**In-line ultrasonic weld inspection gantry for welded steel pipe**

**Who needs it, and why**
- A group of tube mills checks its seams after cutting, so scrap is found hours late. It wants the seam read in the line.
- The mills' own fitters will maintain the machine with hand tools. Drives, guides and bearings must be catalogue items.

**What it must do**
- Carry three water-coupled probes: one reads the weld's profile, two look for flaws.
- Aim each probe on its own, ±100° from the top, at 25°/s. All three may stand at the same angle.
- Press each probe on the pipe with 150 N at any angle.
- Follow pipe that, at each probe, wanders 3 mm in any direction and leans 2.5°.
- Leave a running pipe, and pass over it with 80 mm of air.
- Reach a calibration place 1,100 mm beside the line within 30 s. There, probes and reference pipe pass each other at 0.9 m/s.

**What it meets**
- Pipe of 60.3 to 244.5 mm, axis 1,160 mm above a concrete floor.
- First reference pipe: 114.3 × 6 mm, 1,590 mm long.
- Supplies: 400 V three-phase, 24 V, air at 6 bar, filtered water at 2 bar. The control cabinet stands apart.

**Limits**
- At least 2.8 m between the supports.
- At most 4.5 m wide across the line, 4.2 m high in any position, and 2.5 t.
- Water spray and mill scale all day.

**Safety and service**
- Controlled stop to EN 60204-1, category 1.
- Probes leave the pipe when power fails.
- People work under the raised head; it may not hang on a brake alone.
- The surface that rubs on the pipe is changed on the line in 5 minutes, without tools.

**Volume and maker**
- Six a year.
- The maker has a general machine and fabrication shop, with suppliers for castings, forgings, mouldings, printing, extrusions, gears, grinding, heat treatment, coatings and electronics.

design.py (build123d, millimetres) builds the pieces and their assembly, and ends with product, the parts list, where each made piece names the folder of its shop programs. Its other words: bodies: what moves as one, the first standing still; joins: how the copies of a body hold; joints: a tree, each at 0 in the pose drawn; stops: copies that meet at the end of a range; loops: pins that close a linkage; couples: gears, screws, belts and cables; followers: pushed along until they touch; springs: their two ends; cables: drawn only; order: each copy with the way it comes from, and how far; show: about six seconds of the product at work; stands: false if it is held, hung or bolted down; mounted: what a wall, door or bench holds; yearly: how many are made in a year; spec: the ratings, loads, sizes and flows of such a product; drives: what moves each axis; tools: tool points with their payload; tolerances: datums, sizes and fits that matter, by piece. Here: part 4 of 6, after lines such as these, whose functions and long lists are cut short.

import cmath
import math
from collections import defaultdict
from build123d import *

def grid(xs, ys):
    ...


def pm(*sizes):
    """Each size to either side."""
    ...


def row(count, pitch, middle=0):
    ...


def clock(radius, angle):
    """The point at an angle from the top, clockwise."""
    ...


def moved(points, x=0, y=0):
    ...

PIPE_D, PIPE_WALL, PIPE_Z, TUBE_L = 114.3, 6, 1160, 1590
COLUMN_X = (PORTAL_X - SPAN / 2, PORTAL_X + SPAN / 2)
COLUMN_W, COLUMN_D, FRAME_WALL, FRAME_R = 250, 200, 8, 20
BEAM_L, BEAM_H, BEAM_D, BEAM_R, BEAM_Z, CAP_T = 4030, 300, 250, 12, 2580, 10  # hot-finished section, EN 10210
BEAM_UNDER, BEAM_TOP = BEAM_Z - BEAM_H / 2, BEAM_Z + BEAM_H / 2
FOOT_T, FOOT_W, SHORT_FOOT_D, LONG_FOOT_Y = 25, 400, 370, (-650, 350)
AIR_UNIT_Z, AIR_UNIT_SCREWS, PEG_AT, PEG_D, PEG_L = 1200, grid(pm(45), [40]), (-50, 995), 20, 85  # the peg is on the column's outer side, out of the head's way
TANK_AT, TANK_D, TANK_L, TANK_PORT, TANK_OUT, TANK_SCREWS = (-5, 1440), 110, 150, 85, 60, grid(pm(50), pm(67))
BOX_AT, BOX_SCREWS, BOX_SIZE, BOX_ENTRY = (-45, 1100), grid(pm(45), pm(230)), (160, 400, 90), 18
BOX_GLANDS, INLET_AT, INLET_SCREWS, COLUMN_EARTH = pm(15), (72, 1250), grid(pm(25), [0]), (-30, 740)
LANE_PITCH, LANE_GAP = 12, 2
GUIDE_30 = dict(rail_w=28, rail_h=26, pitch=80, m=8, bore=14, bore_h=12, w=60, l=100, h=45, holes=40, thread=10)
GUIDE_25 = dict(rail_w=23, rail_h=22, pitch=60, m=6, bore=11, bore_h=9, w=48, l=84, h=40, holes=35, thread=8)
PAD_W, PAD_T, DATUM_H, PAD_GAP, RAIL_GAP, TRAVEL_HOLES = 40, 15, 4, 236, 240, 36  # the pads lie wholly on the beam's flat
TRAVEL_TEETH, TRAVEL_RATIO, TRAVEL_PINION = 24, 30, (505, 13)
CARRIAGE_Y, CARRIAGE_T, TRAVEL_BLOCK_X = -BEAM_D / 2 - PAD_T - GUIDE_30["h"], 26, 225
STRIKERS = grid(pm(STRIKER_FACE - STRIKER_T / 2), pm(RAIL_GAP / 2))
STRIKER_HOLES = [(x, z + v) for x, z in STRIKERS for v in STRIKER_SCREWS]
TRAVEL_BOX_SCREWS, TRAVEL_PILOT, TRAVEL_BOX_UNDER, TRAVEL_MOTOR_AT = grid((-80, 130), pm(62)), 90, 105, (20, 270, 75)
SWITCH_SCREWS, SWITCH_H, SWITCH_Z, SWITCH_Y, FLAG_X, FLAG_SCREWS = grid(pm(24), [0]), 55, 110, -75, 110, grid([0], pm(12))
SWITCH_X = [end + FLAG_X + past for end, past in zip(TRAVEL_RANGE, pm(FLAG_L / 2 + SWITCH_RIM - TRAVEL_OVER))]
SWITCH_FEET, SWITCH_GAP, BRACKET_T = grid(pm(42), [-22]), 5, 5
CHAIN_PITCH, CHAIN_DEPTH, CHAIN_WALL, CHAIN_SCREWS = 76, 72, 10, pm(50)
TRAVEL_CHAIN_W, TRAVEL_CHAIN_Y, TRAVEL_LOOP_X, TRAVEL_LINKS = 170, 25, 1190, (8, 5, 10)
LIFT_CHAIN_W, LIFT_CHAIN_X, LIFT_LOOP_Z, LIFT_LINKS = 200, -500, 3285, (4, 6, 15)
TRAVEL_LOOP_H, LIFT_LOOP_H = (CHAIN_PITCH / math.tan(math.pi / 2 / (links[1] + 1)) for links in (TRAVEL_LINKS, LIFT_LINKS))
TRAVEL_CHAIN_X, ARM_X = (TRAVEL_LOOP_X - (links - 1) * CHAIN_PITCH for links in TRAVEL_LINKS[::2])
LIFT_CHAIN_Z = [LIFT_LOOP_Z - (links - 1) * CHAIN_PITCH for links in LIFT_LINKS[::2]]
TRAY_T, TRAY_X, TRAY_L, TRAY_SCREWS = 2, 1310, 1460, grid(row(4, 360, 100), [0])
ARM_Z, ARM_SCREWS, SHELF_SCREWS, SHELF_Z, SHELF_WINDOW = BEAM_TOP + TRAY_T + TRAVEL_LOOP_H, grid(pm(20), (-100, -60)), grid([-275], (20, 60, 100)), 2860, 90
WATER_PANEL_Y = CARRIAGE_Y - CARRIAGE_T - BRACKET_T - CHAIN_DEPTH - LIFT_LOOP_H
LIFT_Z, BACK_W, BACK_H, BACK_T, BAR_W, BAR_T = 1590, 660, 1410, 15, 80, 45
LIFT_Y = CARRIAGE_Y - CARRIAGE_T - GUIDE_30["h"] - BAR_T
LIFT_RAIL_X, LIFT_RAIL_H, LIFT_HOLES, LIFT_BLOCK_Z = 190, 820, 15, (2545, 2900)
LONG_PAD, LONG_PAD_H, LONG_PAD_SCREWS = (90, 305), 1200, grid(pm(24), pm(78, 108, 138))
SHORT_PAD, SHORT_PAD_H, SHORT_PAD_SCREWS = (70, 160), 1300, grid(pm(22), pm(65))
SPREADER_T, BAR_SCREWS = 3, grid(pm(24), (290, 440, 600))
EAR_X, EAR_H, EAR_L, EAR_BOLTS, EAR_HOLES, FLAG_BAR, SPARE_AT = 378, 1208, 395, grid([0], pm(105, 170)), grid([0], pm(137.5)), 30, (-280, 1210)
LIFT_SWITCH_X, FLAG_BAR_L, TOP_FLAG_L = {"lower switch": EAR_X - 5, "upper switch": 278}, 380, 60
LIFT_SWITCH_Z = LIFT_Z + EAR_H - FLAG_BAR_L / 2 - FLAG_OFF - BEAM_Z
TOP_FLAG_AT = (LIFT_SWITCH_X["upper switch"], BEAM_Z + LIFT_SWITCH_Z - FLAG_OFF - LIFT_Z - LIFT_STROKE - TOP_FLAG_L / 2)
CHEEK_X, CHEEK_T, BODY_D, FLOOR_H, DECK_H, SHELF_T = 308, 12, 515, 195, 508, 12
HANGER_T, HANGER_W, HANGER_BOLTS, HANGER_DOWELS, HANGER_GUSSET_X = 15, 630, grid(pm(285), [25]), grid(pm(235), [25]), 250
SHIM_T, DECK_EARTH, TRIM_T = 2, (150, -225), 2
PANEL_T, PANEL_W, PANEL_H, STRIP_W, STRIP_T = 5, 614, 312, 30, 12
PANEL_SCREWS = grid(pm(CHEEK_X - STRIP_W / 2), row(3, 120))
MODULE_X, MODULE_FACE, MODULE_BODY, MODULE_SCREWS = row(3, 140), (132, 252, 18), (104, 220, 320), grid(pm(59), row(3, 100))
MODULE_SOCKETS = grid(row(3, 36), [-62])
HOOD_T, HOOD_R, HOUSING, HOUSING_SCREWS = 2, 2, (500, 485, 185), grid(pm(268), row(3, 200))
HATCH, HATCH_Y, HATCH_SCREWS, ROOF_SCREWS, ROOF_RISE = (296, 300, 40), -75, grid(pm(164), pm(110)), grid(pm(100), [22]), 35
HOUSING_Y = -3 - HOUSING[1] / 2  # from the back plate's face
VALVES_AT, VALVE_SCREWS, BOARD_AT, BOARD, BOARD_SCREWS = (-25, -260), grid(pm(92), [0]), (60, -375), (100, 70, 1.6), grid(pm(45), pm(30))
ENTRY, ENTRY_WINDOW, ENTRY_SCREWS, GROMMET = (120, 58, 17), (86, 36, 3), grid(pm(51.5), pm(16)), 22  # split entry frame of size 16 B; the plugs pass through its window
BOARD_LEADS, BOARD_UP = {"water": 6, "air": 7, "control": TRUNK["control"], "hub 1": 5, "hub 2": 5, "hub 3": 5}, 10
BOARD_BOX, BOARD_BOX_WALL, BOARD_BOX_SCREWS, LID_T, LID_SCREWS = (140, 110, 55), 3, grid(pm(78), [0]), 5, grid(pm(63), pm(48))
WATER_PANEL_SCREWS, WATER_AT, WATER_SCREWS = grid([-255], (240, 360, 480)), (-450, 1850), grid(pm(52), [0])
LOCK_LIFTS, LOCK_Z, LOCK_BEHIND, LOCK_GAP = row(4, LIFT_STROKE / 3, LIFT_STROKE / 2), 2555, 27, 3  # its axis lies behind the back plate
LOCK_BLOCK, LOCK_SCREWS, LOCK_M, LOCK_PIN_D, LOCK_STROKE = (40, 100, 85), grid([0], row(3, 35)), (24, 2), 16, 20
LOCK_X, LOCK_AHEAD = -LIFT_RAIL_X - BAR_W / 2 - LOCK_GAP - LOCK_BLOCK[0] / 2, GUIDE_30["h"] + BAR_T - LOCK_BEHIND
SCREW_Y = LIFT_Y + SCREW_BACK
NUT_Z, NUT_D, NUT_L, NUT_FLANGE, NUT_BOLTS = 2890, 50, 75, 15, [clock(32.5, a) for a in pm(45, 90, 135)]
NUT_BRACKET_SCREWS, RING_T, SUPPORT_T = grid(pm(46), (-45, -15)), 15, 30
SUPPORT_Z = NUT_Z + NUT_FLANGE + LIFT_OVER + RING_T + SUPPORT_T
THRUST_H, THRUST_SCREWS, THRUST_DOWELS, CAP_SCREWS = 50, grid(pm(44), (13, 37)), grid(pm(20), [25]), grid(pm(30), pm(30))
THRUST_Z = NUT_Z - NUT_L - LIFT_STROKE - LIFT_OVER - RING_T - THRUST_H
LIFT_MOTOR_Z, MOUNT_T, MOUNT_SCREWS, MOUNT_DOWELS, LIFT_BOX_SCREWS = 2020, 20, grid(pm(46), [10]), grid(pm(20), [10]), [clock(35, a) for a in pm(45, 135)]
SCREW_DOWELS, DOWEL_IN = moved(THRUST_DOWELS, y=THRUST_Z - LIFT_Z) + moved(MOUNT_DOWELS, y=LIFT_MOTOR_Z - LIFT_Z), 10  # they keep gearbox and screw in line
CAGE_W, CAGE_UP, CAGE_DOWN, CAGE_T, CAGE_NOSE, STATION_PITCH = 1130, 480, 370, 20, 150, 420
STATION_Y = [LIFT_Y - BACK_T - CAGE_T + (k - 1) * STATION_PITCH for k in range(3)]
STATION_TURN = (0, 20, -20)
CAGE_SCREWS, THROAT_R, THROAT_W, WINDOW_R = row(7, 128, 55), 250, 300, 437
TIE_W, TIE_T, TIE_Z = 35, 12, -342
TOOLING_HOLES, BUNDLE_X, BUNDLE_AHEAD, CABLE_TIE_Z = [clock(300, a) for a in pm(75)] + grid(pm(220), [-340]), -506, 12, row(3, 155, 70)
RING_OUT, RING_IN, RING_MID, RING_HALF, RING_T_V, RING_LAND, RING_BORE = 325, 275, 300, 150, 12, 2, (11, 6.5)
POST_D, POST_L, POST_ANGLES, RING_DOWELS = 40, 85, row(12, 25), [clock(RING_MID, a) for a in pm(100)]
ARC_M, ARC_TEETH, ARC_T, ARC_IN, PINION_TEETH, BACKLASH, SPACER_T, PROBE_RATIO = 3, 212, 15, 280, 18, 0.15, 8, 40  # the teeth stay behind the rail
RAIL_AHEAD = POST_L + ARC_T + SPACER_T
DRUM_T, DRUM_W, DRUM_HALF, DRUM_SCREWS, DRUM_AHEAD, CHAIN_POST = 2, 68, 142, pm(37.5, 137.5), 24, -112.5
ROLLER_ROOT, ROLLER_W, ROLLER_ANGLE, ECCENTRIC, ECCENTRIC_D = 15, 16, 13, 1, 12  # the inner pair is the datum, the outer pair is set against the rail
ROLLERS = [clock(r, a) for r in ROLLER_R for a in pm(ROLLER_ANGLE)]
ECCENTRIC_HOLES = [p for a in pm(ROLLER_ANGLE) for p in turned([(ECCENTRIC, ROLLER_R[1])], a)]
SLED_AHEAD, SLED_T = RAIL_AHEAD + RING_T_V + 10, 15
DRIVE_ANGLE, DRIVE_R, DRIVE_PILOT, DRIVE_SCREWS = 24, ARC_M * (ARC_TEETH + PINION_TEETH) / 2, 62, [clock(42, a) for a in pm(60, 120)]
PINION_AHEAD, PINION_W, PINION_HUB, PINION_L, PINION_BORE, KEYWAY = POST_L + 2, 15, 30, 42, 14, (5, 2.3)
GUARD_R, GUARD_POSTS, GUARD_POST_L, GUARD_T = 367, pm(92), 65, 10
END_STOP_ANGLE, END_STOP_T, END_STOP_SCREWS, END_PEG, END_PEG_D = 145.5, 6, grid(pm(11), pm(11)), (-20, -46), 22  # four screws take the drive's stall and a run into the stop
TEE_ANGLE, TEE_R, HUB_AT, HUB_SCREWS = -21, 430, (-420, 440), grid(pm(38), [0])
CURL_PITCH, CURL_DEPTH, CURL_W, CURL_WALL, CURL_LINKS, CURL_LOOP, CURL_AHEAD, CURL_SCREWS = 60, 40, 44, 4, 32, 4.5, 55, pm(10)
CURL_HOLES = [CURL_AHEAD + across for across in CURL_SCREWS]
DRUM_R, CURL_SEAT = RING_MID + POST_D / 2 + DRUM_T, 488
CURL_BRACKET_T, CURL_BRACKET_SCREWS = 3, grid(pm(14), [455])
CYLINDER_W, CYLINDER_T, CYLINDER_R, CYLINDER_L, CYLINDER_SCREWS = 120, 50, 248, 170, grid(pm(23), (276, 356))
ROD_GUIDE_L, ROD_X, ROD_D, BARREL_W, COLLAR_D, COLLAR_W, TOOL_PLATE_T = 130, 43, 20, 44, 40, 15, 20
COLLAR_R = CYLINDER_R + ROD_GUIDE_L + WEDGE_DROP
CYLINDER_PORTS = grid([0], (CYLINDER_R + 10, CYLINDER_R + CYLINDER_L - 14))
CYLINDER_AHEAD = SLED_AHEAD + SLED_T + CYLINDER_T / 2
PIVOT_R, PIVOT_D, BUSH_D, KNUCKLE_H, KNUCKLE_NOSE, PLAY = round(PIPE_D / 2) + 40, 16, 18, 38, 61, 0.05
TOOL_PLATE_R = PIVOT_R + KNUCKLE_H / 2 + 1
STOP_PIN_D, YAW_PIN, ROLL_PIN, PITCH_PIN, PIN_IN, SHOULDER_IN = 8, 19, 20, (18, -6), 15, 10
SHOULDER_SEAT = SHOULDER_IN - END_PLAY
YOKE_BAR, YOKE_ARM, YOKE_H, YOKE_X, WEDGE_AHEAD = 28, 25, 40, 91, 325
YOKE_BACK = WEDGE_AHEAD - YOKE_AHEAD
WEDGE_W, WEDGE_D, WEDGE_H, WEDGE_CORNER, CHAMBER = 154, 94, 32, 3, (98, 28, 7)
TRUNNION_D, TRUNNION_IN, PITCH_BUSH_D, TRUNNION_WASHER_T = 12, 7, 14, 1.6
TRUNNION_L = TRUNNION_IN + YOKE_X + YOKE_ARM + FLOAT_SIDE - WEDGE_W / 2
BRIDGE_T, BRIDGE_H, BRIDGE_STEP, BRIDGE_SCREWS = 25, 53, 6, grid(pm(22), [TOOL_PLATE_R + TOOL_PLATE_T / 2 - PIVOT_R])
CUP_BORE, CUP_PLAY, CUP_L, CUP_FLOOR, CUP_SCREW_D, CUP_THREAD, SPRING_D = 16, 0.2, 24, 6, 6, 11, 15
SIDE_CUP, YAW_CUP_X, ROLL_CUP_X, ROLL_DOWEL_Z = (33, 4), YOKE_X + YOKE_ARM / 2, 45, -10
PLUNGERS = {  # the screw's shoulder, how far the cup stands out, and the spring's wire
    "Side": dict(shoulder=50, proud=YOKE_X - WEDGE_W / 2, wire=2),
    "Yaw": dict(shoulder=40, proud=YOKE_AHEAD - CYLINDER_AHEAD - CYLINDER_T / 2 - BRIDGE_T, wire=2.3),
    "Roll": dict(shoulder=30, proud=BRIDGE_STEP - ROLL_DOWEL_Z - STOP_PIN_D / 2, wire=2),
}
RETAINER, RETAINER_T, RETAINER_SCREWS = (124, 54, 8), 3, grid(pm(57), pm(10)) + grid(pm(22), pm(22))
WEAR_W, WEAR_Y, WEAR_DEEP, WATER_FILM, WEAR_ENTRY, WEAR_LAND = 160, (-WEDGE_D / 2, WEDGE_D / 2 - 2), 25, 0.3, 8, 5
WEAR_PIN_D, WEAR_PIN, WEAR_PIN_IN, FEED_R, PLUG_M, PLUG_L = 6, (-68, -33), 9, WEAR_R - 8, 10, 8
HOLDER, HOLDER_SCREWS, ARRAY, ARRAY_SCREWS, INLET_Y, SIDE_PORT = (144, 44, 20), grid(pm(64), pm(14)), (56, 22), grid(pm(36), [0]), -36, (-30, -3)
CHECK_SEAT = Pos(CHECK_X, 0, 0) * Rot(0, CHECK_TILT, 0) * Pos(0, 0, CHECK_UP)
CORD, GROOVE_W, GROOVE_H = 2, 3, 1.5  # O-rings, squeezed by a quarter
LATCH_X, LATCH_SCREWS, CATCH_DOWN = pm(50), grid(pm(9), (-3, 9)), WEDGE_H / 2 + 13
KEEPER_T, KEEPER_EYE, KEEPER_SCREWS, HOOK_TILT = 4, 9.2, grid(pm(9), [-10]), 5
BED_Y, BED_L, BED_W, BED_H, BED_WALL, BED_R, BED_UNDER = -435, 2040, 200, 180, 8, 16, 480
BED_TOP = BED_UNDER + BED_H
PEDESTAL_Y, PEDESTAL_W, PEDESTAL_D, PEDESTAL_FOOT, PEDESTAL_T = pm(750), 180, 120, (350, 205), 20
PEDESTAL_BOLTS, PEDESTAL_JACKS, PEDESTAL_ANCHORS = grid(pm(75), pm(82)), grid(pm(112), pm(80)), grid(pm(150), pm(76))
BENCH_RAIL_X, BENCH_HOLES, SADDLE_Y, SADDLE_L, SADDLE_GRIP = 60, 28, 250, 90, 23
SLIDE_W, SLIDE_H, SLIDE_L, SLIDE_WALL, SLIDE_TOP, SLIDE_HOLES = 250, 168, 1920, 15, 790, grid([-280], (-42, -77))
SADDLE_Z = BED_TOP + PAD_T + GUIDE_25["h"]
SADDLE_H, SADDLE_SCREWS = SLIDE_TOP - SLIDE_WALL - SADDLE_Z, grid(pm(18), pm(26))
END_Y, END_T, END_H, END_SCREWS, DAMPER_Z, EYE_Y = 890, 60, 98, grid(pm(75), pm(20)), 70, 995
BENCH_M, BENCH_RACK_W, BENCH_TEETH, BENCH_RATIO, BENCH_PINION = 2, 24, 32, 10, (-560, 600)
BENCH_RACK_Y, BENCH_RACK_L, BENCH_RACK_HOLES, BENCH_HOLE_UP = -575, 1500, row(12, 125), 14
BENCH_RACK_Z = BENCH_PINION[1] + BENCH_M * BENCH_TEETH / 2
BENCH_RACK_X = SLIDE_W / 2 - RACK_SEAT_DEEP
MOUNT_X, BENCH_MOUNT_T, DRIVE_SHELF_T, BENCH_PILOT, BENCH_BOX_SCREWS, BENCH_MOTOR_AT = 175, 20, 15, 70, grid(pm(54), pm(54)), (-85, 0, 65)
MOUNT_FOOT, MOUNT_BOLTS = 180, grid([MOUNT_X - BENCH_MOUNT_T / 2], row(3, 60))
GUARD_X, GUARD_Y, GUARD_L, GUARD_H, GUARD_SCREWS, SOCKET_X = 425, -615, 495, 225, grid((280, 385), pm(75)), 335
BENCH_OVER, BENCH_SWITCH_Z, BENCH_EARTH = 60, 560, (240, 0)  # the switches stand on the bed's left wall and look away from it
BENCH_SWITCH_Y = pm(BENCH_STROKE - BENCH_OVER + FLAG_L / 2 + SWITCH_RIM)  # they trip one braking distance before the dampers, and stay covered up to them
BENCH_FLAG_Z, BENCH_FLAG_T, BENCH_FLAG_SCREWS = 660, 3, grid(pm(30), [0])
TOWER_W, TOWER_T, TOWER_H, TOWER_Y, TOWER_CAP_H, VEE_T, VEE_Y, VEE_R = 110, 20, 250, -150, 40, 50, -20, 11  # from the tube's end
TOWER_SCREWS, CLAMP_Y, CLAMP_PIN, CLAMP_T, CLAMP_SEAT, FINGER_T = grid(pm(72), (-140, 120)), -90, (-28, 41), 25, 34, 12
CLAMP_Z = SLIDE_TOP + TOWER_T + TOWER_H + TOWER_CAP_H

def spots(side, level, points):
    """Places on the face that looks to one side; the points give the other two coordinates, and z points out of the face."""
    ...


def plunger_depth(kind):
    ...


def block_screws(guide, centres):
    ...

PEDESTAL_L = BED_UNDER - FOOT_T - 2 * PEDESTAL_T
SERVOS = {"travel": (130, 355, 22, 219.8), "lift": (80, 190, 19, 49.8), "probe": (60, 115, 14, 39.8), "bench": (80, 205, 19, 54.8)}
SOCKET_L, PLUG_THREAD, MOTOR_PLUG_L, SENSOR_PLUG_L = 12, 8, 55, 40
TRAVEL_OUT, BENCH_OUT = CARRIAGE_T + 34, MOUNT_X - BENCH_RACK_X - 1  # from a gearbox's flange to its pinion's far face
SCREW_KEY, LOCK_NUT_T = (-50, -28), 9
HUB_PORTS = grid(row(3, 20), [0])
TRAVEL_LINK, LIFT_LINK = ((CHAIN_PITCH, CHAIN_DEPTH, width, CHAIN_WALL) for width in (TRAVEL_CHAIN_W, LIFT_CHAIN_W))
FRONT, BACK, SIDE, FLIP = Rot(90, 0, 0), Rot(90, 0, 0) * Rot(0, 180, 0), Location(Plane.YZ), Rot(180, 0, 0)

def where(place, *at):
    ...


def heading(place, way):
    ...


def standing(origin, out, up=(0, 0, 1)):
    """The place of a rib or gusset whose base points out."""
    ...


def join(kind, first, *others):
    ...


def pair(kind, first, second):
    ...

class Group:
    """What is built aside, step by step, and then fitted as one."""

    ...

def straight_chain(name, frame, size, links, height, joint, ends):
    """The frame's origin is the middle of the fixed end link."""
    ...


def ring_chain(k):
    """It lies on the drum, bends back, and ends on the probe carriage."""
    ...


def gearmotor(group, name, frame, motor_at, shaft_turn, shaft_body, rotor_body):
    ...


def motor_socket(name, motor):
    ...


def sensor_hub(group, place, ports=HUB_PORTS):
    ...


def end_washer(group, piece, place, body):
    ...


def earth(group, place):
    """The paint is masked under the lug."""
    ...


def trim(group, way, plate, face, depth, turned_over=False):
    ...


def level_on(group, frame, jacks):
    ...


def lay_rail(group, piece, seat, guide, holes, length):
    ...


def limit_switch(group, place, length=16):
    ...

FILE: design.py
CARRIAGE = Pos(0, CARRIAGE_Y, BEAM_Z) * FRONT
LOCK_SEAT = CARRIAGE * Pos(LOCK_X, LOCK_Z - BEAM_Z, CARRIAGE_T)
LOCK = LOCK_SEAT * Pos(-LOCK_BLOCK[0] / 2, 0, LOCK_AHEAD) * Rot(0, -90, 0)
LIFT_SWITCHES = {name: CARRIAGE * Pos(x, LIFT_SWITCH_Z, CARRIAGE_T) for name, x in LIFT_SWITCH_X.items()}
TRAVEL_SWITCHES = [Pos(x, SWITCH_Y, BEAM_TOP + SWITCH_Z) * FRONT for x in SWITCH_X]
LIFT = Pos(0, LIFT_Y, LIFT_Z) * FRONT
BODY_Y = LIFT_Y - BACK_T
DECK = Pos(0, BODY_Y, LIFT_Z + DECK_H + SHELF_T)
HANGER, DECK_LUG = Pos(0, STATION_Y[0] - SHIM_T, LIFT_Z) * FRONT, DECK * Pos(*DECK_EARTH)
PANEL = Pos(0, BODY_Y - BODY_D + PANEL_T, LIFT_Z + DECK_H + SHELF_T - PANEL_H / 2) * FRONT
WATER_PANEL = Pos(0, WATER_PANEL_Y, LIFT_Z)
MODULES = [PANEL * Pos(x, 10, PANEL_T) for x in MODULE_X]
AIR_VALVES, VALVE_BOARD, WATER_VALVES = DECK * Pos(*VALVES_AT), DECK * Pos(*BOARD_AT, BOARD_UP), Pos(WATER_AT[0], WATER_PANEL_Y, WATER_AT[1]) * BACK
TRAVEL_DRIVE = CARRIAGE * Pos(*TRAVEL_PINION, CARRIAGE_T)
TRAVEL_MOTOR = Pos(*TRAVEL_MOTOR_AT) * Rot(-90, 0, 0)
LIFT_DRIVE, LIFT_MOTOR, PROBE_MOTOR = Pos(0, SCREW_Y, LIFT_MOTOR_Z) * FLIP, Pos(0, 0, 90), Pos(0, 0, 70) * Rot(0, 0, 90)
TRAVEL_CHAIN = straight_chain("travel link", Pos(TRAVEL_CHAIN_X, TRAVEL_CHAIN_Y, BEAM_TOP + TRAY_T + CHAIN_DEPTH / 2) * FRONT,
                              TRAVEL_LINK, TRAVEL_LINKS, TRAVEL_LOOP_H, "travel", ("frame", "carriage"))
LIFT_CHAIN = straight_chain("lift link", Location(Plane((LIFT_CHAIN_X, WATER_PANEL_Y + CHAIN_DEPTH / 2 + LIFT_LOOP_H, LIFT_CHAIN_Z[0]), x_dir=(0, 0, 1), z_dir=(1, 0, 0))),
                            LIFT_LINK, LIFT_LINKS, LIFT_LOOP_H, "lift", ("carriage", "lift"))


def upright(x, y, z):
    """A lift rail's frame: along z, its back toward the front."""
    return Location(Plane((x, y, z), x_dir=(0, 0, 1), z_dir=(0, 1, 0)))


def build_lift_screw():
    group, on_axis = Group("lift screw", "lift"), lambda z: Pos(0, SCREW_Y, z)
    screw = group.unit(("Ball screw", on_axis(THRUST_Z), "screw"), ("Ball nut", on_axis(NUT_Z), "carriage"))[0]
    group.put("Nut bracket", on_axis(NUT_Z), way="-Z", travel=900, body="carriage")
    group.screws("Cap screw", 8, 30, on_axis(NUT_Z), "+Z", NUT_FLANGE, NUT_BOLTS, body="carriage")

    thrust = Group("thrust bearing", "lift")
    housing = thrust.put("Thrust block", on_axis(THRUST_Z))
    thrust.unit(("Thrust outer", on_axis(THRUST_Z)), ("Thrust inner", on_axis(THRUST_Z), "screw"), way="-Z")
    join("glue", housing, thrust.put("Buffer ring", on_axis(THRUST_Z + THRUST_H)))
    group.fit(thrust, "-Z", 150)
    group.put("Lock nut", on_axis(THRUST_Z - LOCK_NUT_T), way="-Z", body="screw")  # tightened and locked while it stands free; the cap then goes on over it
    group.put("Bearing cap", on_axis(THRUST_Z), way="-Z")
    group.screws("Cap screw", 6, 20, on_axis(THRUST_Z), "-Z", -8, CAP_SCREWS)
    group.put("Screw key", on_axis(THRUST_Z), way="+X", travel=20, body="screw")

    support = Group("upper bearing", "lift")
    housing = support.put("Screw support", on_axis(SUPPORT_Z))
    support.unit(("Support outer", on_axis(SUPPORT_Z - 15)), ("Support inner", on_axis(SUPPORT_Z - 15), "screw"))
    join("glue", housing, support.put("Buffer ring", on_axis(SUPPORT_Z - SUPPORT_T - RING_T), way="-Z", travel=150))
    group.fit(support, "+Z", 200)
    end_washer(group, "Bearing washer", on_axis(SUPPORT_Z - 1), "screw")

    drive = Group("lift drive", "lift")
    output = gearmotor(drive, "Lift", LIFT_DRIVE, LIFT_MOTOR, 0, "screw", "lift rotor")[1]
    drive.put("Motor connector", motor_socket("lift", LIFT_DRIVE * LIFT_MOTOR), travel=20)
    drive.put("Motor mount", on_axis(LIFT_MOTOR_Z))
    drive.screws("Cap screw", 6, 30, on_axis(LIFT_MOTOR_Z), "+Z", MOUNT_T, LIFT_BOX_SCREWS)
    join("clamp", drive.put("Coupling", on_axis(LIFT_MOTOR_Z + MOUNT_T + 8), body="screw"), [output, screw])
    group.fit(drive, "-Z")
    return group


def build_lift():
    group = Group("lift and carriage", "lift")
    back = group.put("Back plate", LIFT)
    cheeks = group.put("Cheek", *(Pos(x, BODY_Y, LIFT_Z) * SIDE for x in pm(CHEEK_X + CHEEK_T / 2)), way="-X")
    floor = group.put("Floor", Pos(0, BODY_Y, LIFT_Z + FLOOR_H), way="-Y", travel=600)
    deck = group.put("Deck", Pos(0, BODY_Y, LIFT_Z + DECK_H), way="-Y", travel=600)
    hanger = group.put("Hanger plate", HANGER, way="-Y")
    join("weld", back, cheeks, floor, deck)
    join("weld", cheeks, floor, deck)
    join("weld", hanger, floor)
    join("weld", group.put("Hanger gusset", *(standing((x, STATION_Y[0] - SHIM_T - HANGER_T, LIFT_Z + FLOOR_H), (0, -1, 0), (0, 0, -1)) for x in pm(HANGER_GUSSET_X)), way="+X"), hanger, floor)
    pair("weld", cheeks, group.put("Panel strip", *(PANEL * Pos(x, -5) for x in pm(CHEEK_X - STRIP_W / 2))))
    trim(group, "Cheek", cheeks[:1], Pos(-CHEEK_X - CHEEK_T, BODY_Y, LIFT_Z) * SIDE, CHEEK_T, True)
    trim(group, "Floor", floor, Pos(0, BODY_Y, LIFT_Z + FLOOR_H), SHELF_T, True)
    trim(group, "Deck", deck, DECK, SHELF_T)
    trim(group, "Hanger", hanger, HANGER * Pos(0, 0, HANGER_T), HANGER_T)

    for x in pm(LIFT_RAIL_X):
        seat, pad = upright(x, LIFT_Y + BAR_T, LIFT_Z + LIFT_RAIL_H), LIFT * Pos(x, LONG_PAD_H, BACK_T - SPREADER_T)
        group.put("Rail bar", seat * Pos(0, 0, -BAR_T))
        group.screws("Cap screw", 8, 30, LIFT, "+Z", BACK_T, moved(BAR_SCREWS, x))
        group.put("Long spreader", pad)
        group.screws("Cap screw", 8, 30, pad, "+Z", SPREADER_T, LONG_PAD_SCREWS)
        lay_rail(group, "Lift rail", seat, GUIDE_30, LIFT_HOLES, 30)
        for z in LIFT_BLOCK_Z:
            group.put("Guide block", upright(x, LIFT_Y + BAR_T, z), way="+X", travel=550, body="carriage")
    group.fit(build_lift_screw(), "+Y", 150)
    pad, top_flag = LIFT * Pos(0, SHORT_PAD_H, BACK_T - SPREADER_T), LIFT * Pos(*TOP_FLAG_AT) * FLIP
    group.screws("Cap screw", 12, 35, LIFT, "+Z", BACK_T, moved(THRUST_SCREWS, y=THRUST_Z - LIFT_Z))
    group.screws("Cap screw", 8, 30, LIFT, "+Z", BACK_T, moved(MOUNT_SCREWS, y=LIFT_MOTOR_Z - LIFT_Z))
    group.put("Short spreader", pad)
    group.screws("Cap screw", 8, 25, pad, "+Z", SPREADER_T, SHORT_PAD_SCREWS)
    group.pins("Dowel", 8, 24, back, LIFT, "+Z", BACK_T - 24, SCREW_DOWELS)  # reamed together from the front once screw and gearbox are in line with the rails
    group.put("Flag bar", LIFT * Pos(EAR_X, EAR_H), way="-Z")
    group.screws("Bolt", 10, 35, LIFT, "+Z", BACK_T, moved(EAR_BOLTS, EAR_X, EAR_H))
    group.screws("Bolt", 10, 12, LIFT, "+Z", BACK_T, [SPARE_AT])  # it closes a spare thread
    group.put("Top flag", top_flag)
    group.screws("Cap screw", 6, 30, top_flag, "+Z", FLAG_BAR - 10, FLAG_SCREWS)

    carriage, blocks = Group("carriage", "carriage"), grid(pm(TRAVEL_BLOCK_X), pm(RAIL_GAP / 2))
    carriage.put("Carriage plate", CARRIAGE)
    carriage.put("Guide block", *(CARRIAGE * Pos(x, z, -GUIDE_30["h"]) for x, z in blocks), way="-Z")
    carriage.screws("Cap screw", 8, 35, CARRIAGE, "+Z", CARRIAGE_T, block_screws(GUIDE_30, blocks))
    carriage.put("Striker", *(CARRIAGE * Pos(*p) * SIDE for p in STRIKERS), way="-Y")
    carriage.screws("Cap screw", 8, 40, CARRIAGE, "+Z", CARRIAGE_T, STRIKER_HOLES)
    for switch in LIFT_SWITCHES.values():
        limit_switch(carriage, switch)
    carriage.put("Lock block", LOCK_SEAT)
    carriage.screws("Cap screw", 12, 50, LOCK_SEAT, "-Z", -CARRIAGE_T, LOCK_SCREWS)
    carriage.unit(("Lock body", LOCK), ("Lock pin", LOCK, "lift lock"), travel=50)
    shelf, arm, flag = Pos(0, CARRIAGE_Y - CARRIAGE_T, SHELF_Z), Pos(ARM_X, CARRIAGE_Y, ARM_Z), Pos(FLAG_X, CARRIAGE_Y, BEAM_TOP + SWITCH_Z) * BACK
    trim(carriage, "Shelf", carriage.put("Chain shelf", shelf, way="-Y"), shelf * FRONT * Pos(0, 0, BRACKET_T), BRACKET_T)
    carriage.screws("Cap screw", 8, 25, shelf, "-Y", -BRACKET_T, SHELF_SCREWS)
    carriage.put("Chain arm", arm, way="+Y")
    carriage.screws("Cap screw", 8, 25, arm, "+Y", 8, ARM_SCREWS)
    carriage.put("Switch flag", flag)
    carriage.screws("Cap screw", 6, 50, flag, "+Z", 35, FLAG_SCREWS)
    group.fit(carriage, "+Y", 200)
    group.screws("Cap screw", 8, 35, CARRIAGE, "-Z", 0, block_screws(GUIDE_30, grid(pm(LIFT_RAIL_X), [z - BEAM_Z for z in LIFT_BLOCK_Z])), body="carriage")
    group.screws("Cap screw", 10, 45, CARRIAGE, "-Z", 0, moved(NUT_BRACKET_SCREWS, y=NUT_Z - BEAM_Z), body="carriage")
    return group


def build_travel_drive():
    group = Group("travel drive", "carriage")
    motor = TRAVEL_DRIVE * TRAVEL_MOTOR
    group.unit(("Travel gearbox", TRAVEL_DRIVE), ("Travel output", TRAVEL_DRIVE, "travel pinion"), ("Travel motor", motor), ("Travel rotor", motor, "travel rotor"),
               ("Motor plug", motor * Pos(SERVOS["travel"][0] / 2 + SOCKET_L + 75 / 2, 0, 105)))
    group.put("Travel pinion", TRAVEL_DRIVE * Pos(0, 0, -TRAVEL_OUT), way="-Z", body="travel pinion")
    end_washer(group, "Pinion washer", TRAVEL_DRIVE * Pos(0, 0, -TRAVEL_OUT) * FLIP, "travel pinion")
    return group


def station(k, turned_too=True):
    """The frame of a station: on the pipe axis, in the front face of its cross plate."""
    return Pos(0, STATION_Y[k], PIPE_Z) * Rot(0, STATION_TURN[k] * turned_too, 0)


def hubs(k):
    """The sensor distributors on a cross plate and on its probe carriage."""
    return station(k, False) * FRONT * Pos(*HUB_AT), station(k) * FRONT * Rot(0, 0, -TEE_ANGLE) * Pos(0, TEE_R, SLED_AHEAD + SLED_T)


def probe_drive(k):
    return station(k) * FRONT * Rot(0, 0, -DRIVE_ANGLE) * Pos(0, DRIVE_R, SLED_AHEAD + SLED_T)


def wedge_at(k):
    return station(k) * Pos(0, -WEDGE_AHEAD, PIVOT_R)


RING_CHAINS = [ring_chain(k) for k in range(3)]
CHAINS = [TRAVEL_CHAIN, LIFT_CHAIN, *RING_CHAINS]


def fit_ring_chain(group, chain):
    chain.lay(group, "Ring foot link", "Ring link", "Ring head link")
    group.screws("Button screw", 5, 12, chain.end(0), "+Y", CURL_WALL - CURL_DEPTH / 2, grid([0], CURL_SCREWS), body=chain.bodies[0])
    group.screws("Button screw", 5, 10, chain.end(-1), "-Y", CURL_DEPTH / 2 - CURL_WALL, grid([0], CURL_SCREWS), body=chain.bodies[-1])


PITCH_PINS, YAW_PINS, ROLL_PINS, CUPS = [], [], [], []


def fit_plungers(group, kind, k, mouths):
    """Spring and cup go into each bore, and the shoulder screw draws them down to the preload."""
    fitted = PLUNGERS[kind]["shoulder"] - CUP_FLOOR
    for letter, mouth in zip("ab", mouths):
        name, floor = f"{kind.lower()} plunger {k + 1}{letter}", mouth * Pos(0, 0, -plunger_depth(kind))
        spring, cup, screw = group.put(f"{kind} spring", floor) + group.put("Plunger cup", floor * Pos(0, 0, fitted), body=name) + group.put(f"{kind} plunger screw", floor)
        CUPS.append(dict(name=name, kind=kind, station=k, side="ab".index(letter), on=group.body, floor=floor, fitted=fitted, spring=spring, cup=cup, screw=screw))


def build_wedge(k):
    group, at, top, sunk = Group(f"wedge {k + 1}", f"wedge {k + 1}"), wedge_at(k), WEDGE_H / 2, GROOVE_H - CORD / 2
    body, frame = group.put("Wedge body", at), at * Pos(0, 0, RETAINER_T - top)
    group.pins("Dowel", WEAR_PIN_D, 14, body, at, "-Z", WEAR_PIN_IN - top, [WEAR_PIN])
    group.put("Membrane", frame, way="-Z")
    group.put("Membrane frame", frame * FLIP)
    group.screws("Countersunk screw", 3, 8, at, "-Z", -top, RETAINER_SCREWS)
    group.put("Brass plug", at * spots("+X", WEDGE_W / 2, [SIDE_PORT])[0], travel=20)
    for keeper in (at * Pos(x, WEDGE_D / 2, 0) * BACK for x in LATCH_X):
        group.put("Keeper", keeper, travel=20)
        group.screws("Cap screw", 4, 12, keeper, "+Z", KEEPER_T, KEEPER_SCREWS)
    fit_plungers(group, "Side", k, [at * spots(side, x, [SIDE_CUP])[0] for side, x in zip(("-X", "+X"), pm(WEDGE_W / 2))])
    holder = at * Pos(0, 0, top)
    array = holder * Pos(0, 0, HOLDER[2])
    group.put("Chamber seal", holder * Pos(0, 0, -sunk), travel=10)
    group.put("Probe holder", holder)
    group.screws("Cap screw", 5, 25, holder, "+Z", HOLDER[2] - 4, HOLDER_SCREWS)
    group.put("Array seal", array * Pos(0, 0, -sunk), travel=10)
    group.put("Array", array)
    group.screws("Cap screw", 4, 16, array, "+Z", 6, ARRAY_SCREWS)
    group.put("Check probe", holder * CHECK_SEAT, travel=40)
    group.put("Water coupling", at * Pos(0, INLET_Y, top))
    group.put("Feed seal", at * Pos(0, INLET_Y, sunk - top), way="-Z", travel=10)
    return group, body


def fit_wear_plate(group, k):
    """With the wedge in its yoke, as at every change: hooked in behind, swung up and latched in front."""
    at, body = wedge_at(k), f"wedge {k + 1}"
    plate, front = Group(f"wear plate {k + 1}", body), at * Pos(0, -WEDGE_D / 2, 0) * FRONT
    plate.put("Wear plate", at * Pos(0, 0, -PIVOT_R))
    plate.put("Brass plug", at * spots("+Y", WEAR_Y[1], [(0, FEED_R - PIVOT_R)])[0], travel=20)
    plate.screws("Cap screw", 5, 8, at, "+Y", WEAR_Y[1], grid(LATCH_X, [-CATCH_DOWN]))
    catches = plate.put("Catch", *(front * Pos(x, -CATCH_DOWN) for x in LATCH_X), travel=20)
    group.fit(plate, path=[[7 * v for v in heading(at, "-Y")], [60 * v for v in heading(at, "-Z")]],
              turn={"at": where(at, 0, WEAR_Y[1], -WEDGE_H / 2), "axis": heading(at, "+X"), "angle": HOOK_TILT})
    pair("clamp", group.put("Latch", *(front * Pos(x, 0) for x in LATCH_X), travel=20, body=body), catches)
    group.screws("Button screw", 3, 8, front, "+Z", 1.5, [p for x in LATCH_X for p in moved(LATCH_SCREWS, x)], body=body)


ROLL_DOWELS = []


def build_suspension(k):
    n, at, axis = k + 1, wedge_at(k), station(k) * Pos(0, -CYLINDER_AHEAD, 0)
    group, pivot, slider = Group(f"suspension {n}", f"probe {n}"), axis * Pos(0, 0, PIVOT_R), f"wedge slide {n}"
    rods = group.unit(("Cylinder body", axis), ("Cylinder rods", axis, slider))[1:]
    group.put("Air fitting", *(axis * p for p in spots("-Y", -CYLINDER_T / 2, CYLINDER_PORTS)), travel=15)
    join("clamp", group.put("Stop collar", *(axis * Pos(x, 0, COLLAR_R) * Rot(0, 0, a) for x, a in zip(pm(ROD_X), (-90, 90))), travel=60, body=slider), rods)
    YAW_PINS.extend(group.pins("Grooved pin", STOP_PIN_D, 20, rods, axis, "-Z", TOOL_PLATE_R + 12, [(0, -YAW_PIN)], body=slider))

    knuckle = Group(f"knuckle {n}", f"knuckle {n}")
    piece = knuckle.put("Knuckle", pivot)
    for side, level in (("+Z", KNUCKLE_H / 2), ("-Z", -KNUCKLE_H / 2)):
        join("press", piece, knuckle.put("Flanged bush", pivot * spots(side, level, [(0, 0)])[0], travel=20))
    ROLL_PINS.extend(knuckle.pins("Grooved pin", STOP_PIN_D, 24, piece, pivot, "-Y", 12 - KNUCKLE_NOSE, [(ROLL_PIN, 0)]))
    group.fit(knuckle, tuple(heading(axis, "-Z")), 40)
    group.put("Yaw screw", axis * Pos(0, 0, TOOL_PLATE_R + SHOULDER_SEAT) * FLIP, travel=80, body=slider)

    bridge, seat = Group(f"bridge {n}", slider), pivot * Pos(0, -CYLINDER_T / 2, 0) * FRONT
    bridge.put("Bridge", seat)
    fit_plungers(bridge, "Roll", k, [seat * p for p in spots("-Y", BRIDGE_STEP, grid(pm(ROLL_CUP_X), [BRIDGE_T / 2]))])
    group.fit(bridge, "-Y", 80)
    group.screws("Cap screw", 6, 35, seat, "+Z", BRIDGE_T, BRIDGE_SCREWS, body=slider)

    yoke = Group(f"yoke {n}", f"yoke {n}")
    piece = yoke.put("Yoke", at)
    for side, level in (("+Y", YOKE_BACK), ("-Y", YOKE_BACK - YOKE_BAR)):
        join("press", piece, yoke.put("Flanged bush", at * spots(side, level, [(0, 0)])[0], travel=20))
    arms = [at * Rot(0, 0, a) * SIDE for a in (0, 180)]
    join("press", piece, yoke.put("Pitch bush", *(arm * Pos(0, 0, YOKE_X) * FLIP for arm in arms), travel=30))
    ROLL_DOWELS.append(yoke.pins("Dowel", STOP_PIN_D, 50, piece, at, "+Y", YOKE_BACK - PIN_IN, grid(pm(ROLL_CUP_X), [ROLL_DOWEL_Z])))
    fit_plungers(yoke, "Yaw", k, [at * p for p in spots("+Y", YOKE_BACK, grid(pm(YAW_CUP_X), [0]))])
    group.fit(yoke, "-Y", 60)
    group.put("Roll screw", pivot * Pos(0, SHOULDER_SEAT - KNUCKLE_NOSE, 0) * FRONT, travel=70, body=f"knuckle {n}")

    wedge, body = build_wedge(k)
    group.fit(wedge, tuple(heading(at, "-Z")), 120)
    for seat in (arm * Pos(0, 0, WEDGE_W / 2 - TRUNNION_IN) for arm in arms):
        group.put("Trunnion", seat, travel=70, body=wedge.body)
        group.put("Trunnion washer", seat * Pos(0, 0, TRUNNION_L), travel=20, body=wedge.body)
        group.screws("Cap screw", 6, 70, seat, "+Z", TRUNNION_L + TRUNNION_WASHER_T, [(0, 0)], body=wedge.body)
    PITCH_PINS.extend(group.pins("Grooved pin", STOP_PIN_D, 50, body, at, "+X", WEDGE_W / 2 - PIN_IN, [PITCH_PIN], body=wedge.body))
    fit_wear_plate(group, k)
    return group


def roller_at(k, point):
    return station(k) * FRONT * Pos(*point, RAIL_AHEAD + RING_T_V / 2)

def build_station(k):
    n, fixed, moving = k + 1, station(k, False) * FRONT, station(k) * FRONT
    group, ring, radial = Group(f"station {n}", "lift"), [clock(RING_MID, a) for a in POST_ANGLES], lambda a: fixed * Rot(0, 0, -a)
    join("glue", group.put("Cross plate", fixed), group.put("Cable tie", *(fixed * Pos(*p) for p in grid(row(2, 3 * LANE_PITCH, BUNDLE_X), CABLE_TIE_Z)), travel=30))
    group.put("Ring post", *(radial(a) * Pos(0, RING_MID) for a in POST_ANGLES))
    group.screws("Cap screw", 8, 35, fixed, "-Z", -CAGE_T, ring)
    group.put("Chain drum", fixed)
    for a in DRUM_SCREWS:
        group.screws("Button screw", 5, 10, radial(a), "+Y", DRUM_R, [(0, DRUM_AHEAD)])
    group.pins("Dowel", 6, 30, group.put("Toothed arc", fixed * Pos(0, 0, POST_L)), fixed, "+Z", POST_L, RING_DOWELS)
    group.put("Rail spacer", fixed * Pos(0, 0, POST_L + ARC_T))
    group.put("Ring rail", fixed * Pos(0, 0, RAIL_AHEAD))
    group.screws("Cap screw", 6, 40, fixed, "+Z", RAIL_AHEAD + RING_T_V - RING_BORE[1], ring)  # the three rails are clocked in line on one mandrel before these are tightened
    sensor_hub(group, hubs(k)[0], HUB_PORTS[::2])

    sled, plate, face = Group(f"probe carriage {n}", f"probe {n}"), moving * Pos(0, 0, SLED_AHEAD), moving * Pos(0, 0, SLED_AHEAD + SLED_T)
    guard = face * Rot(0, 0, -DRIVE_ANGLE) * Pos(0, GUARD_R)
    sled.put("Probe carriage", plate)
    for letter, kind, p, a in zip("abcd", ["Roller"] * 2 + ["Eccentric"] * 2, ROLLERS, pm(ROLLER_ANGLE) * 2):
        sled.unit((f"{kind} stud", plate * Pos(*p) * Rot(0, 0, -a) * FLIP), (f"{kind} wheel", roller_at(k, p), f"roller {n}{letter}"), travel=40)
    sled.nuts("Roller washer", face, "+Z", 0, ECCENTRIC_HOLES)
    sled.nuts("Roller nut", face, "+Z", 2, ECCENTRIC_HOLES)
    sled.put("Guard post", *(guard * Pos(0, r) for r in GUARD_POSTS))
    sled.screws("Countersunk screw", 6, 30, guard, "-Z", -SLED_T, grid([0], GUARD_POSTS))
    group.fit(sled, "-Y", 100, turn={"at": where(fixed), "axis": [0, 1, 0], "angle": 180 - STATION_TURN[k]})
    for a in pm(END_STOP_ANGLE):
        stop, side = radial(a) * Pos(0, RING_MID, RAIL_AHEAD + RING_T_V), math.copysign(1, a)
        peg = [(side * END_PEG[0], END_PEG[1])]
        group.put("End stop", stop * Pos(0, 0, END_STOP_T / 2) * Rot(0, 90 - 90 * side, 0), way=(0, 0, side))
        group.screws("Button screw", 6, 16, stop, "+Z", END_STOP_T, END_STOP_SCREWS)
        group.put("Stop peg", stop * Pos(*peg[0], -16), way="-Y", travel=40)
        group.screws("Button screw", 6, 20, stop, "+Z", END_STOP_T, peg)

    group.body, at, tooth = f"probe {n}", probe_drive(k), 360 / PINION_TEETH
    mesh = ((90 - STATION_TURN[k] - DRIVE_ANGLE) * ARC_TEETH / PINION_TEETH + 270) % tooth - tooth / 2  # with the set screw outward
    pinion = at * Pos(0, 0, PINION_AHEAD - SLED_AHEAD - SLED_T) * Rot(0, 0, mesh)
    group.put("Probe pinion", pinion, way=clock(1, mesh) + (0,), travel=250, body=f"pinion {n}")  # from outside, behind the rail; the shaft then slides into it
    gearmotor(group, "Probe", at, PROBE_MOTOR, mesh, f"pinion {n}", f"probe rotor {n}")
    group.screws("Cap screw", 5, 20, at, "+Z", 8, DRIVE_SCREWS)
    group.put("Set screw M5x8", pinion * spots("+Y", PINION_HUB / 2, [(0, PINION_L - 10)])[0], travel=250, body=f"pinion {n}")
    group.put("Motor guard", guard * Pos(0, 0, GUARD_POST_L), travel=150)
    group.screws("Button screw", 6, 25, guard, "+Z", GUARD_POST_L + GUARD_T, grid([0], GUARD_POSTS))
    group.put("Motor connector", motor_socket("probe", at * PROBE_MOTOR), travel=20)
    sensor_hub(group, hubs(k)[1])
    bracket = Group(f"curl bracket {n}", f"probe {n}")
    join("press", bracket.put("Curl bracket", moving), bracket.nuts("Hardened clinch nut", moving, "-Y", CURL_SEAT - CURL_BRACKET_T, grid([0], CURL_HOLES)))
    group.fit(bracket, "-Y", 130)
    group.screws("Cap screw", 5, 16, face, "+Z", CURL_BRACKET_T, CURL_BRACKET_SCREWS)
    if k:
        fit_ring_chain(group, RING_CHAINS[k])
    group.fit(build_suspension(k), "-Y", 100)
    group.screws("Cap screw", 8, 60, face, "+Z", CYLINDER_T - 1, CYLINDER_SCREWS)
    return group


def build_head():
    group = Group("head", "lift")
    columns = grid([k * STATION_PITCH + CAGE_T / 2 for k in range(3)], CAGE_SCREWS)
    left, right = (Pos(x, STATION_Y[0], PIPE_Z) * SIDE for x in pm((CAGE_W - CAGE_T) / 2))
    group.put("Cage side", left)
    for k in range(3):
        group.fit(build_station(k), "+X", 200)
    group.screws("Button screw", 8, 35, left, "-Z", -CAGE_T / 2, columns)
    group.put("Cage side", right)
    group.screws("Button screw", 8, 35, right, "+Z", CAGE_T / 2, columns)
    for a in (0, 180):
        bar = Pos(0, STATION_Y[1] + CAGE_T / 2, PIPE_Z + TIE_Z) * Rot(0, 0, a) * Pos(-THROAT_W / 2, 0, 0) * SIDE
        group.put("Tie bar", bar, way="-Y")
        group.screws("Countersunk screw", 8, 30, bar, "+Z", TIE_T, grid(row(3, STATION_PITCH), [0]))
    return group


def build_housing():
    at = DECK * Pos(0, HOUSING_Y, 0)
    top = at * Pos(0, HATCH_Y, HOUSING[2])
    hatch, group = Group("hatch", "lift"), Group("housing", "lift")
    hatch.put("Hatch", top)
    hatch.put("Breather", top * Pos(0, -HATCH[1] / 2, 20) * FRONT)
    hatch.nuts("Nut M12", top, "+Y", HOOD_T - HATCH[1] / 2, [(0, 20)])
    hatch.put("Roof", top)
    for out, into, side in (("+X", "-X", 1), ("-X", "+X", -1)):
        hatch.screws("Button screw", 5, 12, top, out, side * (HATCH[0] / 2 + HOOD_T), ROOF_SCREWS)
        hatch.nuts("Nyloc nut", top, into, side * (HATCH[0] / 2 - HOOD_T), ROOF_SCREWS)
    join("press", group.put("Housing", at), group.nuts("Clinch nut", top, "-Z", -HOOD_T, HATCH_SCREWS))
    group.fit(hatch, "+Z")
    group.screws("Button screw", 5, 8, top, "+Z", HOOD_T, HATCH_SCREWS)
    return group


def fit_electronics(site):
    site.body = "lift"
    valves, board, box = AIR_VALVES, VALVE_BOARD, DECK * Pos(*BOARD_AT)
    site.put("Air valves", valves)
    site.screws("Cap screw", 5, 20, valves, "+Z", 10, VALVE_SCREWS)
    site.put("Board box", box)
    site.screws("Cap screw", 5, 12, box, "+Z", BOARD_BOX_WALL, BOARD_BOX_SCREWS)
    site.put("Valve board", board)
    site.screws("Button screw", 3, 8, board, "+Z", BOARD[2], BOARD_SCREWS)
    site.put("Board lid", box * Pos(0, 0, BOARD_BOX[2]))
    site.screws("Cap screw", 4, 12, box, "+Z", BOARD_BOX[2] + LID_T, LID_SCREWS)
    entry = box * Pos(0, 0, BOARD_BOX[2] + LID_T)
    site.put("Entry frame", entry)
    site.screws("Cap screw", 5, 25, entry, "+Z", ENTRY[2], ENTRY_SCREWS)
    earth(site, DECK_LUG)
    site.fit(build_housing(), "+Z", 250)
    site.screws("Button screw", 5, 12, DECK * Pos(0, HOUSING_Y, 0), "+Z", HOOD_T, HOUSING_SCREWS)
    site.put("Front panel", PANEL)
    site.screws("Button screw", 6, 16, PANEL, "+Z", PANEL_T, moved(PANEL_SCREWS, y=-5))
    for at in MODULES:
        module = site.unit(("Module", at), *(("Module handle", at * Pos(0, y, MODULE_FACE[2])) for y in pm(116)), travel=350)[:1]
        site.screws("Cap screw", 4, 16, at, "+Z", MODULE_FACE[2] - 8, MODULE_SCREWS)
        join("press", module, site.put("Probe plug", at * Pos(*MODULE_SOCKETS[0], MODULE_FACE[2])))  # pushed on and held by its own jack screws
    trim(site, "Panel", site.put("Water panel", WATER_PANEL, way="-X"), WATER_PANEL * FRONT * Pos(0, 0, BRACKET_T), BRACKET_T)
    site.screws("Cap screw", 6, 16, Pos(0, BODY_Y, LIFT_Z), "-X", -CHEEK_X - CHEEK_T - BRACKET_T, WATER_PANEL_SCREWS)
    site.put("Water valves", WATER_VALVES)
    site.screws("Cap screw", 5, 12, WATER_VALVES, "+Z", 6, WATER_SCREWS)


def fit_chains(site):
    site.body = "frame"
    TRAVEL_CHAIN.lay(site, "Travel foot link", "Travel link", "Travel head link")
    site.put("Button screw M8x20", *(TRAVEL_CHAIN.end(0) * p for p in spots("+Y", CHAIN_WALL - CHAIN_DEPTH / 2, grid([0], CHAIN_SCREWS))), path=[[0, 0, 25], [-120, 0, 0], [0, 400, 0]])
    site.screws("Button screw", 8, 20, TRAVEL_CHAIN.end(-1), "-Y", CHAIN_DEPTH / 2 - CHAIN_WALL, grid([0], CHAIN_SCREWS), body="carriage")
    LIFT_CHAIN.lay(site, "Lift end link", "Lift link", "Lift end link")
    for k in (0, -1):
        site.screws("Button screw", 8, 16, LIFT_CHAIN.end(k), "-Y", -CHAIN_DEPTH / 2 - BRACKET_T, grid([0], CHAIN_SCREWS), body=LIFT_CHAIN.bodies[k])


BED = Pos(0, BED_Y, 0)
BED_ENDS = [BED * Rot(0, 0, a) for a in (0, 180)]
BENCH_DRIVE = Pos(MOUNT_X, *BENCH_PINION) * SIDE
BENCH_MOTOR = Pos(*BENCH_MOTOR_AT) * Rot(0, -90, 0)
BENCH_SWITCHES = [BED * Pos(-BED_W / 2, y, BENCH_SWITCH_Z) * Rot(0, -90, 0) * Rot(0, 0, 180 * (y < 0)) for y in BENCH_SWITCH_Y]
DRIVE_SHELF = Pos(0, BENCH_PINION[0], BED_UNDER)
BENCH_SOCKET = DRIVE_SHELF * Pos(SOCKET_X, 0)
BENCH_LUG = DRIVE_SHELF * Pos(*BENCH_EARTH) * Rot(0, 0, -90)


def build_pedestal(name, at):
    group = Group(name, "frame")
    plate = group.put("Pedestal foot", at)
    tube = group.put("Pedestal", at * Pos(0, 0, FOOT_T + PEDESTAL_L / 2))
    join("weld", tube, plate, group.put("Pedestal flange", at * Pos(0, 0, FOOT_T + PEDESTAL_L)))
    join("weld", group.put("Pedestal gusset", *(at * standing((side * PEDESTAL_W / 2, 0, FOOT_T), (side, 0, 0)) for side in (-1, 1)), way="+X"), tube, plate)
    level_on(group, at, PEDESTAL_JACKS)
    return group


def build_bed():
    group, middle = Group("bed", "frame"), BED_UNDER + BED_H / 2
    bed = group.put("Bed", BED * Pos(0, 0, middle))
    join("weld", bed,
         group.put("Drive shelf", DRIVE_SHELF, way="-Z"),
         group.put("Eye pad", *(end * Pos(0, -EYE_Y, BED_TOP - BED_WALL) * FLIP for end in BED_ENDS), way="+Y"),
         group.put("Bed cap", *(end * Pos(0, -BED_L / 2, middle) * FRONT for end in BED_ENDS)),
         group.put("Bed seat", *(BED * Pos(0, y, BED_UNDER - PEDESTAL_T) for y in PEDESTAL_Y), way="-Z"),
         group.put("Bench pad", *(BED * Pos(x, 0, BED_TOP) * Rot(0, 0, 90) for x in pm(BENCH_RAIL_X))))
    return group


def build_post(name, at):
    group, on = Group(name, "slide"), at * Pos(0, 0, TOWER_T)
    base = group.put("Post base", at)
    vee = group.put("Vee post", on * Pos(0, VEE_Y, 0) * FRONT, way="+Y")
    web = group.put("Post plate", on * Pos(0, VEE_Y - TOWER_W / 2, 0) * Rot(0, 0, 90))
    front = group.put("Post plate", on * Pos(0, TOWER_Y + TOWER_T / 2, 0))
    rib = group.put("Post gusset", on * standing((0, VEE_Y + VEE_T, 0), (0, 1, 0)), way="+X")
    join("weld", base, vee, web, front, rib)
    join("weld", vee, web, rib)
    join("weld", front, web)
    join("weld", group.put("Post cap", on * Pos(0, 0, TOWER_H)), web, front)
    return group


TUBE_ENDS = [end * Pos(0, -TUBE_L / 2, 0) for end in BED_ENDS]


def build_bench():
    group = Group("bench", "frame")
    group.fit(build_bed(), "+Z")
    for name, y in zip(("front pedestal", "rear pedestal"), PEDESTAL_Y):
        group.fit(build_pedestal(name, BED * Pos(0, y, 0)), "-Y", 400)
        group.screws("Bolt", 12, 35, BED * Pos(0, y, 0), "-Z", FOOT_T + PEDESTAL_L, PEDESTAL_BOLTS)
    for x in pm(BENCH_RAIL_X):
        lay_rail(group, "Bench rail", BED * Pos(x, 0, BED_TOP + PAD_T) * Rot(0, 0, 90), GUIDE_25, BENCH_HOLES, 25)
    for end in BED_ENDS:
        saddle, plate = end * Pos(0, -SADDLE_Y, SADDLE_Z), end * Pos(0, -END_Y - END_T / 2, BED_TOP)
        group.put("Bench block", *(end * Pos(x, -SADDLE_Y, BED_TOP + PAD_T) * Rot(0, 0, 90) for x in pm(BENCH_RAIL_X)), way="-X", travel=650, body="slide")
        group.put("Saddle", saddle, body="slide")
        group.screws("Cap screw", 6, 30, saddle, "+Z", SADDLE_GRIP, block_screws(GUIDE_25, grid(pm(BENCH_RAIL_X), [0])), body="slide")
        group.put("End plate", plate)
        group.screws("Cap screw", 8, 110, plate, "+Z", END_H, END_SCREWS)
        group.put("Damper", plate * Pos(0, END_T / 2, DAMPER_Z) * BACK, travel=30)
        group.put("Eye bolt", end * Pos(0, -EYE_Y, BED_TOP))
    for switch in BENCH_SWITCHES:
        limit_switch(group, switch)

    group.body, top, rack_seat = "slide", BED * Pos(0, 0, SLIDE_TOP), Pos(BENCH_RACK_X, BENCH_RACK_Y, BENCH_RACK_Z) * SIDE
    table = Group("slide", "slide")
    table.put("Slide", top)
    table.put("Bench rack", rack_seat)
    table.screws("Cap screw", 6, 30, rack_seat, "+Z", BENCH_RACK_W - 7, grid(BENCH_RACK_HOLES, [BENCH_HOLE_UP]))
    flag = BED * Pos(-SLIDE_W / 2, 0, BENCH_FLAG_Z)
    table.put("Bench flag", flag, way="-X")
    table.screws("Cap screw", 6, 16, flag, "-X", -BENCH_FLAG_T, BENCH_FLAG_SCREWS)
    group.fit(table, "+Z", 300)
    group.screws("Countersunk screw", 10, 35, top, "+Z", 0, [p for y in pm(SADDLE_Y) for p in moved(SADDLE_SCREWS, y=y)])
    for name, end in zip(("front post", "rear post"), TUBE_ENDS):
        group.fit(build_post(name, end * Pos(0, 0, SLIDE_TOP)), "+Z")
        group.screws("Cap screw", 10, 35, end, "+Z", SLIDE_TOP + TOWER_T, TOWER_SCREWS)
    group.put("Reference tube", BED * Pos(0, 0, PIPE_Z))
    for name, end in zip(("front clamp", "rear clamp"), TUBE_ENDS):
        clamp, at = Group(name, "slide"), end * Pos(0, 0, CLAMP_Z)
        arm = clamp.put("Clamp arm", at * SIDE)
        clamp.put("Clamp finger", at * SIDE, way=(1, -1, 0))
        clamp.pins("Grooved pin", 12, 24, arm, at * SIDE, "+Z", -12, [CLAMP_PIN])
        group.put("Clamp spring", at * Pos(0, CLAMP_Y, 0))
        group.fit(clamp, path=[[40 * v for v in heading(end, "-Y")], [0, 0, 100]])
        group.screws("Cap screw", 10, 50, at, "+Z", CLAMP_SEAT, [(0, CLAMP_Y)])

    group.body, drive = "frame", Group("bench drive", "frame")
    gearmotor(drive, "Bench", BENCH_DRIVE, BENCH_MOTOR, 0, "bench pinion", "bench rotor")
    drive.put("Bench pinion", BENCH_DRIVE * Pos(0, 0, -BENCH_OUT), way="-Z", body="bench pinion")
    end_washer(drive, "Pinion washer", BENCH_DRIVE * Pos(0, 0, -BENCH_OUT) * FLIP, "bench pinion")
    group.put("Mount shim", DRIVE_SHELF * Pos(MOUNT_BOLTS[0][0], 0), way="+X")
    group.put("Drive mount", BENCH_DRIVE)
    group.screws("Cap screw", 8, 35, DRIVE_SHELF, "-Z", -DRIVE_SHELF_T, MOUNT_BOLTS)
    earth(group, BENCH_LUG)
    group.fit(drive, "+X", 150)
    group.screws("Cap screw", 8, 25, BENCH_DRIVE, "+Z", 10, BENCH_BOX_SCREWS)
    group.put("Motor connector", motor_socket("bench", BENCH_DRIVE * BENCH_MOTOR), travel=20)
    group.put("Bench socket", BENCH_SOCKET)
    group.screws("Cap screw", 5, 16, BENCH_SOCKET, "+Z", 5, grid([0], pm(55)))
    guard = Pos(0, GUARD_Y, BED_UNDER - DRIVE_SHELF_T - HOOD_T)
    group.put("Drive guard", guard, way="+X", travel=300)
    group.screws("Button screw", 6, 16, guard, "-Z", 0, moved(GUARD_SCREWS, y=BENCH_PINION[0] - GUARD_Y))
    return group


AIR_TANK = Pos(COLUMN_X[0] + TANK_AT[0], -COLUMN_D / 2, TANK_AT[1]) * FRONT
AIR_UNIT, CONNECTOR_BOX = Pos(COLUMN_X[0], -COLUMN_D / 2, AIR_UNIT_Z) * FRONT, Pos(COLUMN_X[0] + BOX_AT[0], COLUMN_D / 2, BOX_AT[1]) * BACK
WATER_INLET, COLUMN_LUG = (Pos(COLUMN_X[0] + x, COLUMN_D / 2, z) * BACK for x, z in (INLET_AT, COLUMN_EARTH))
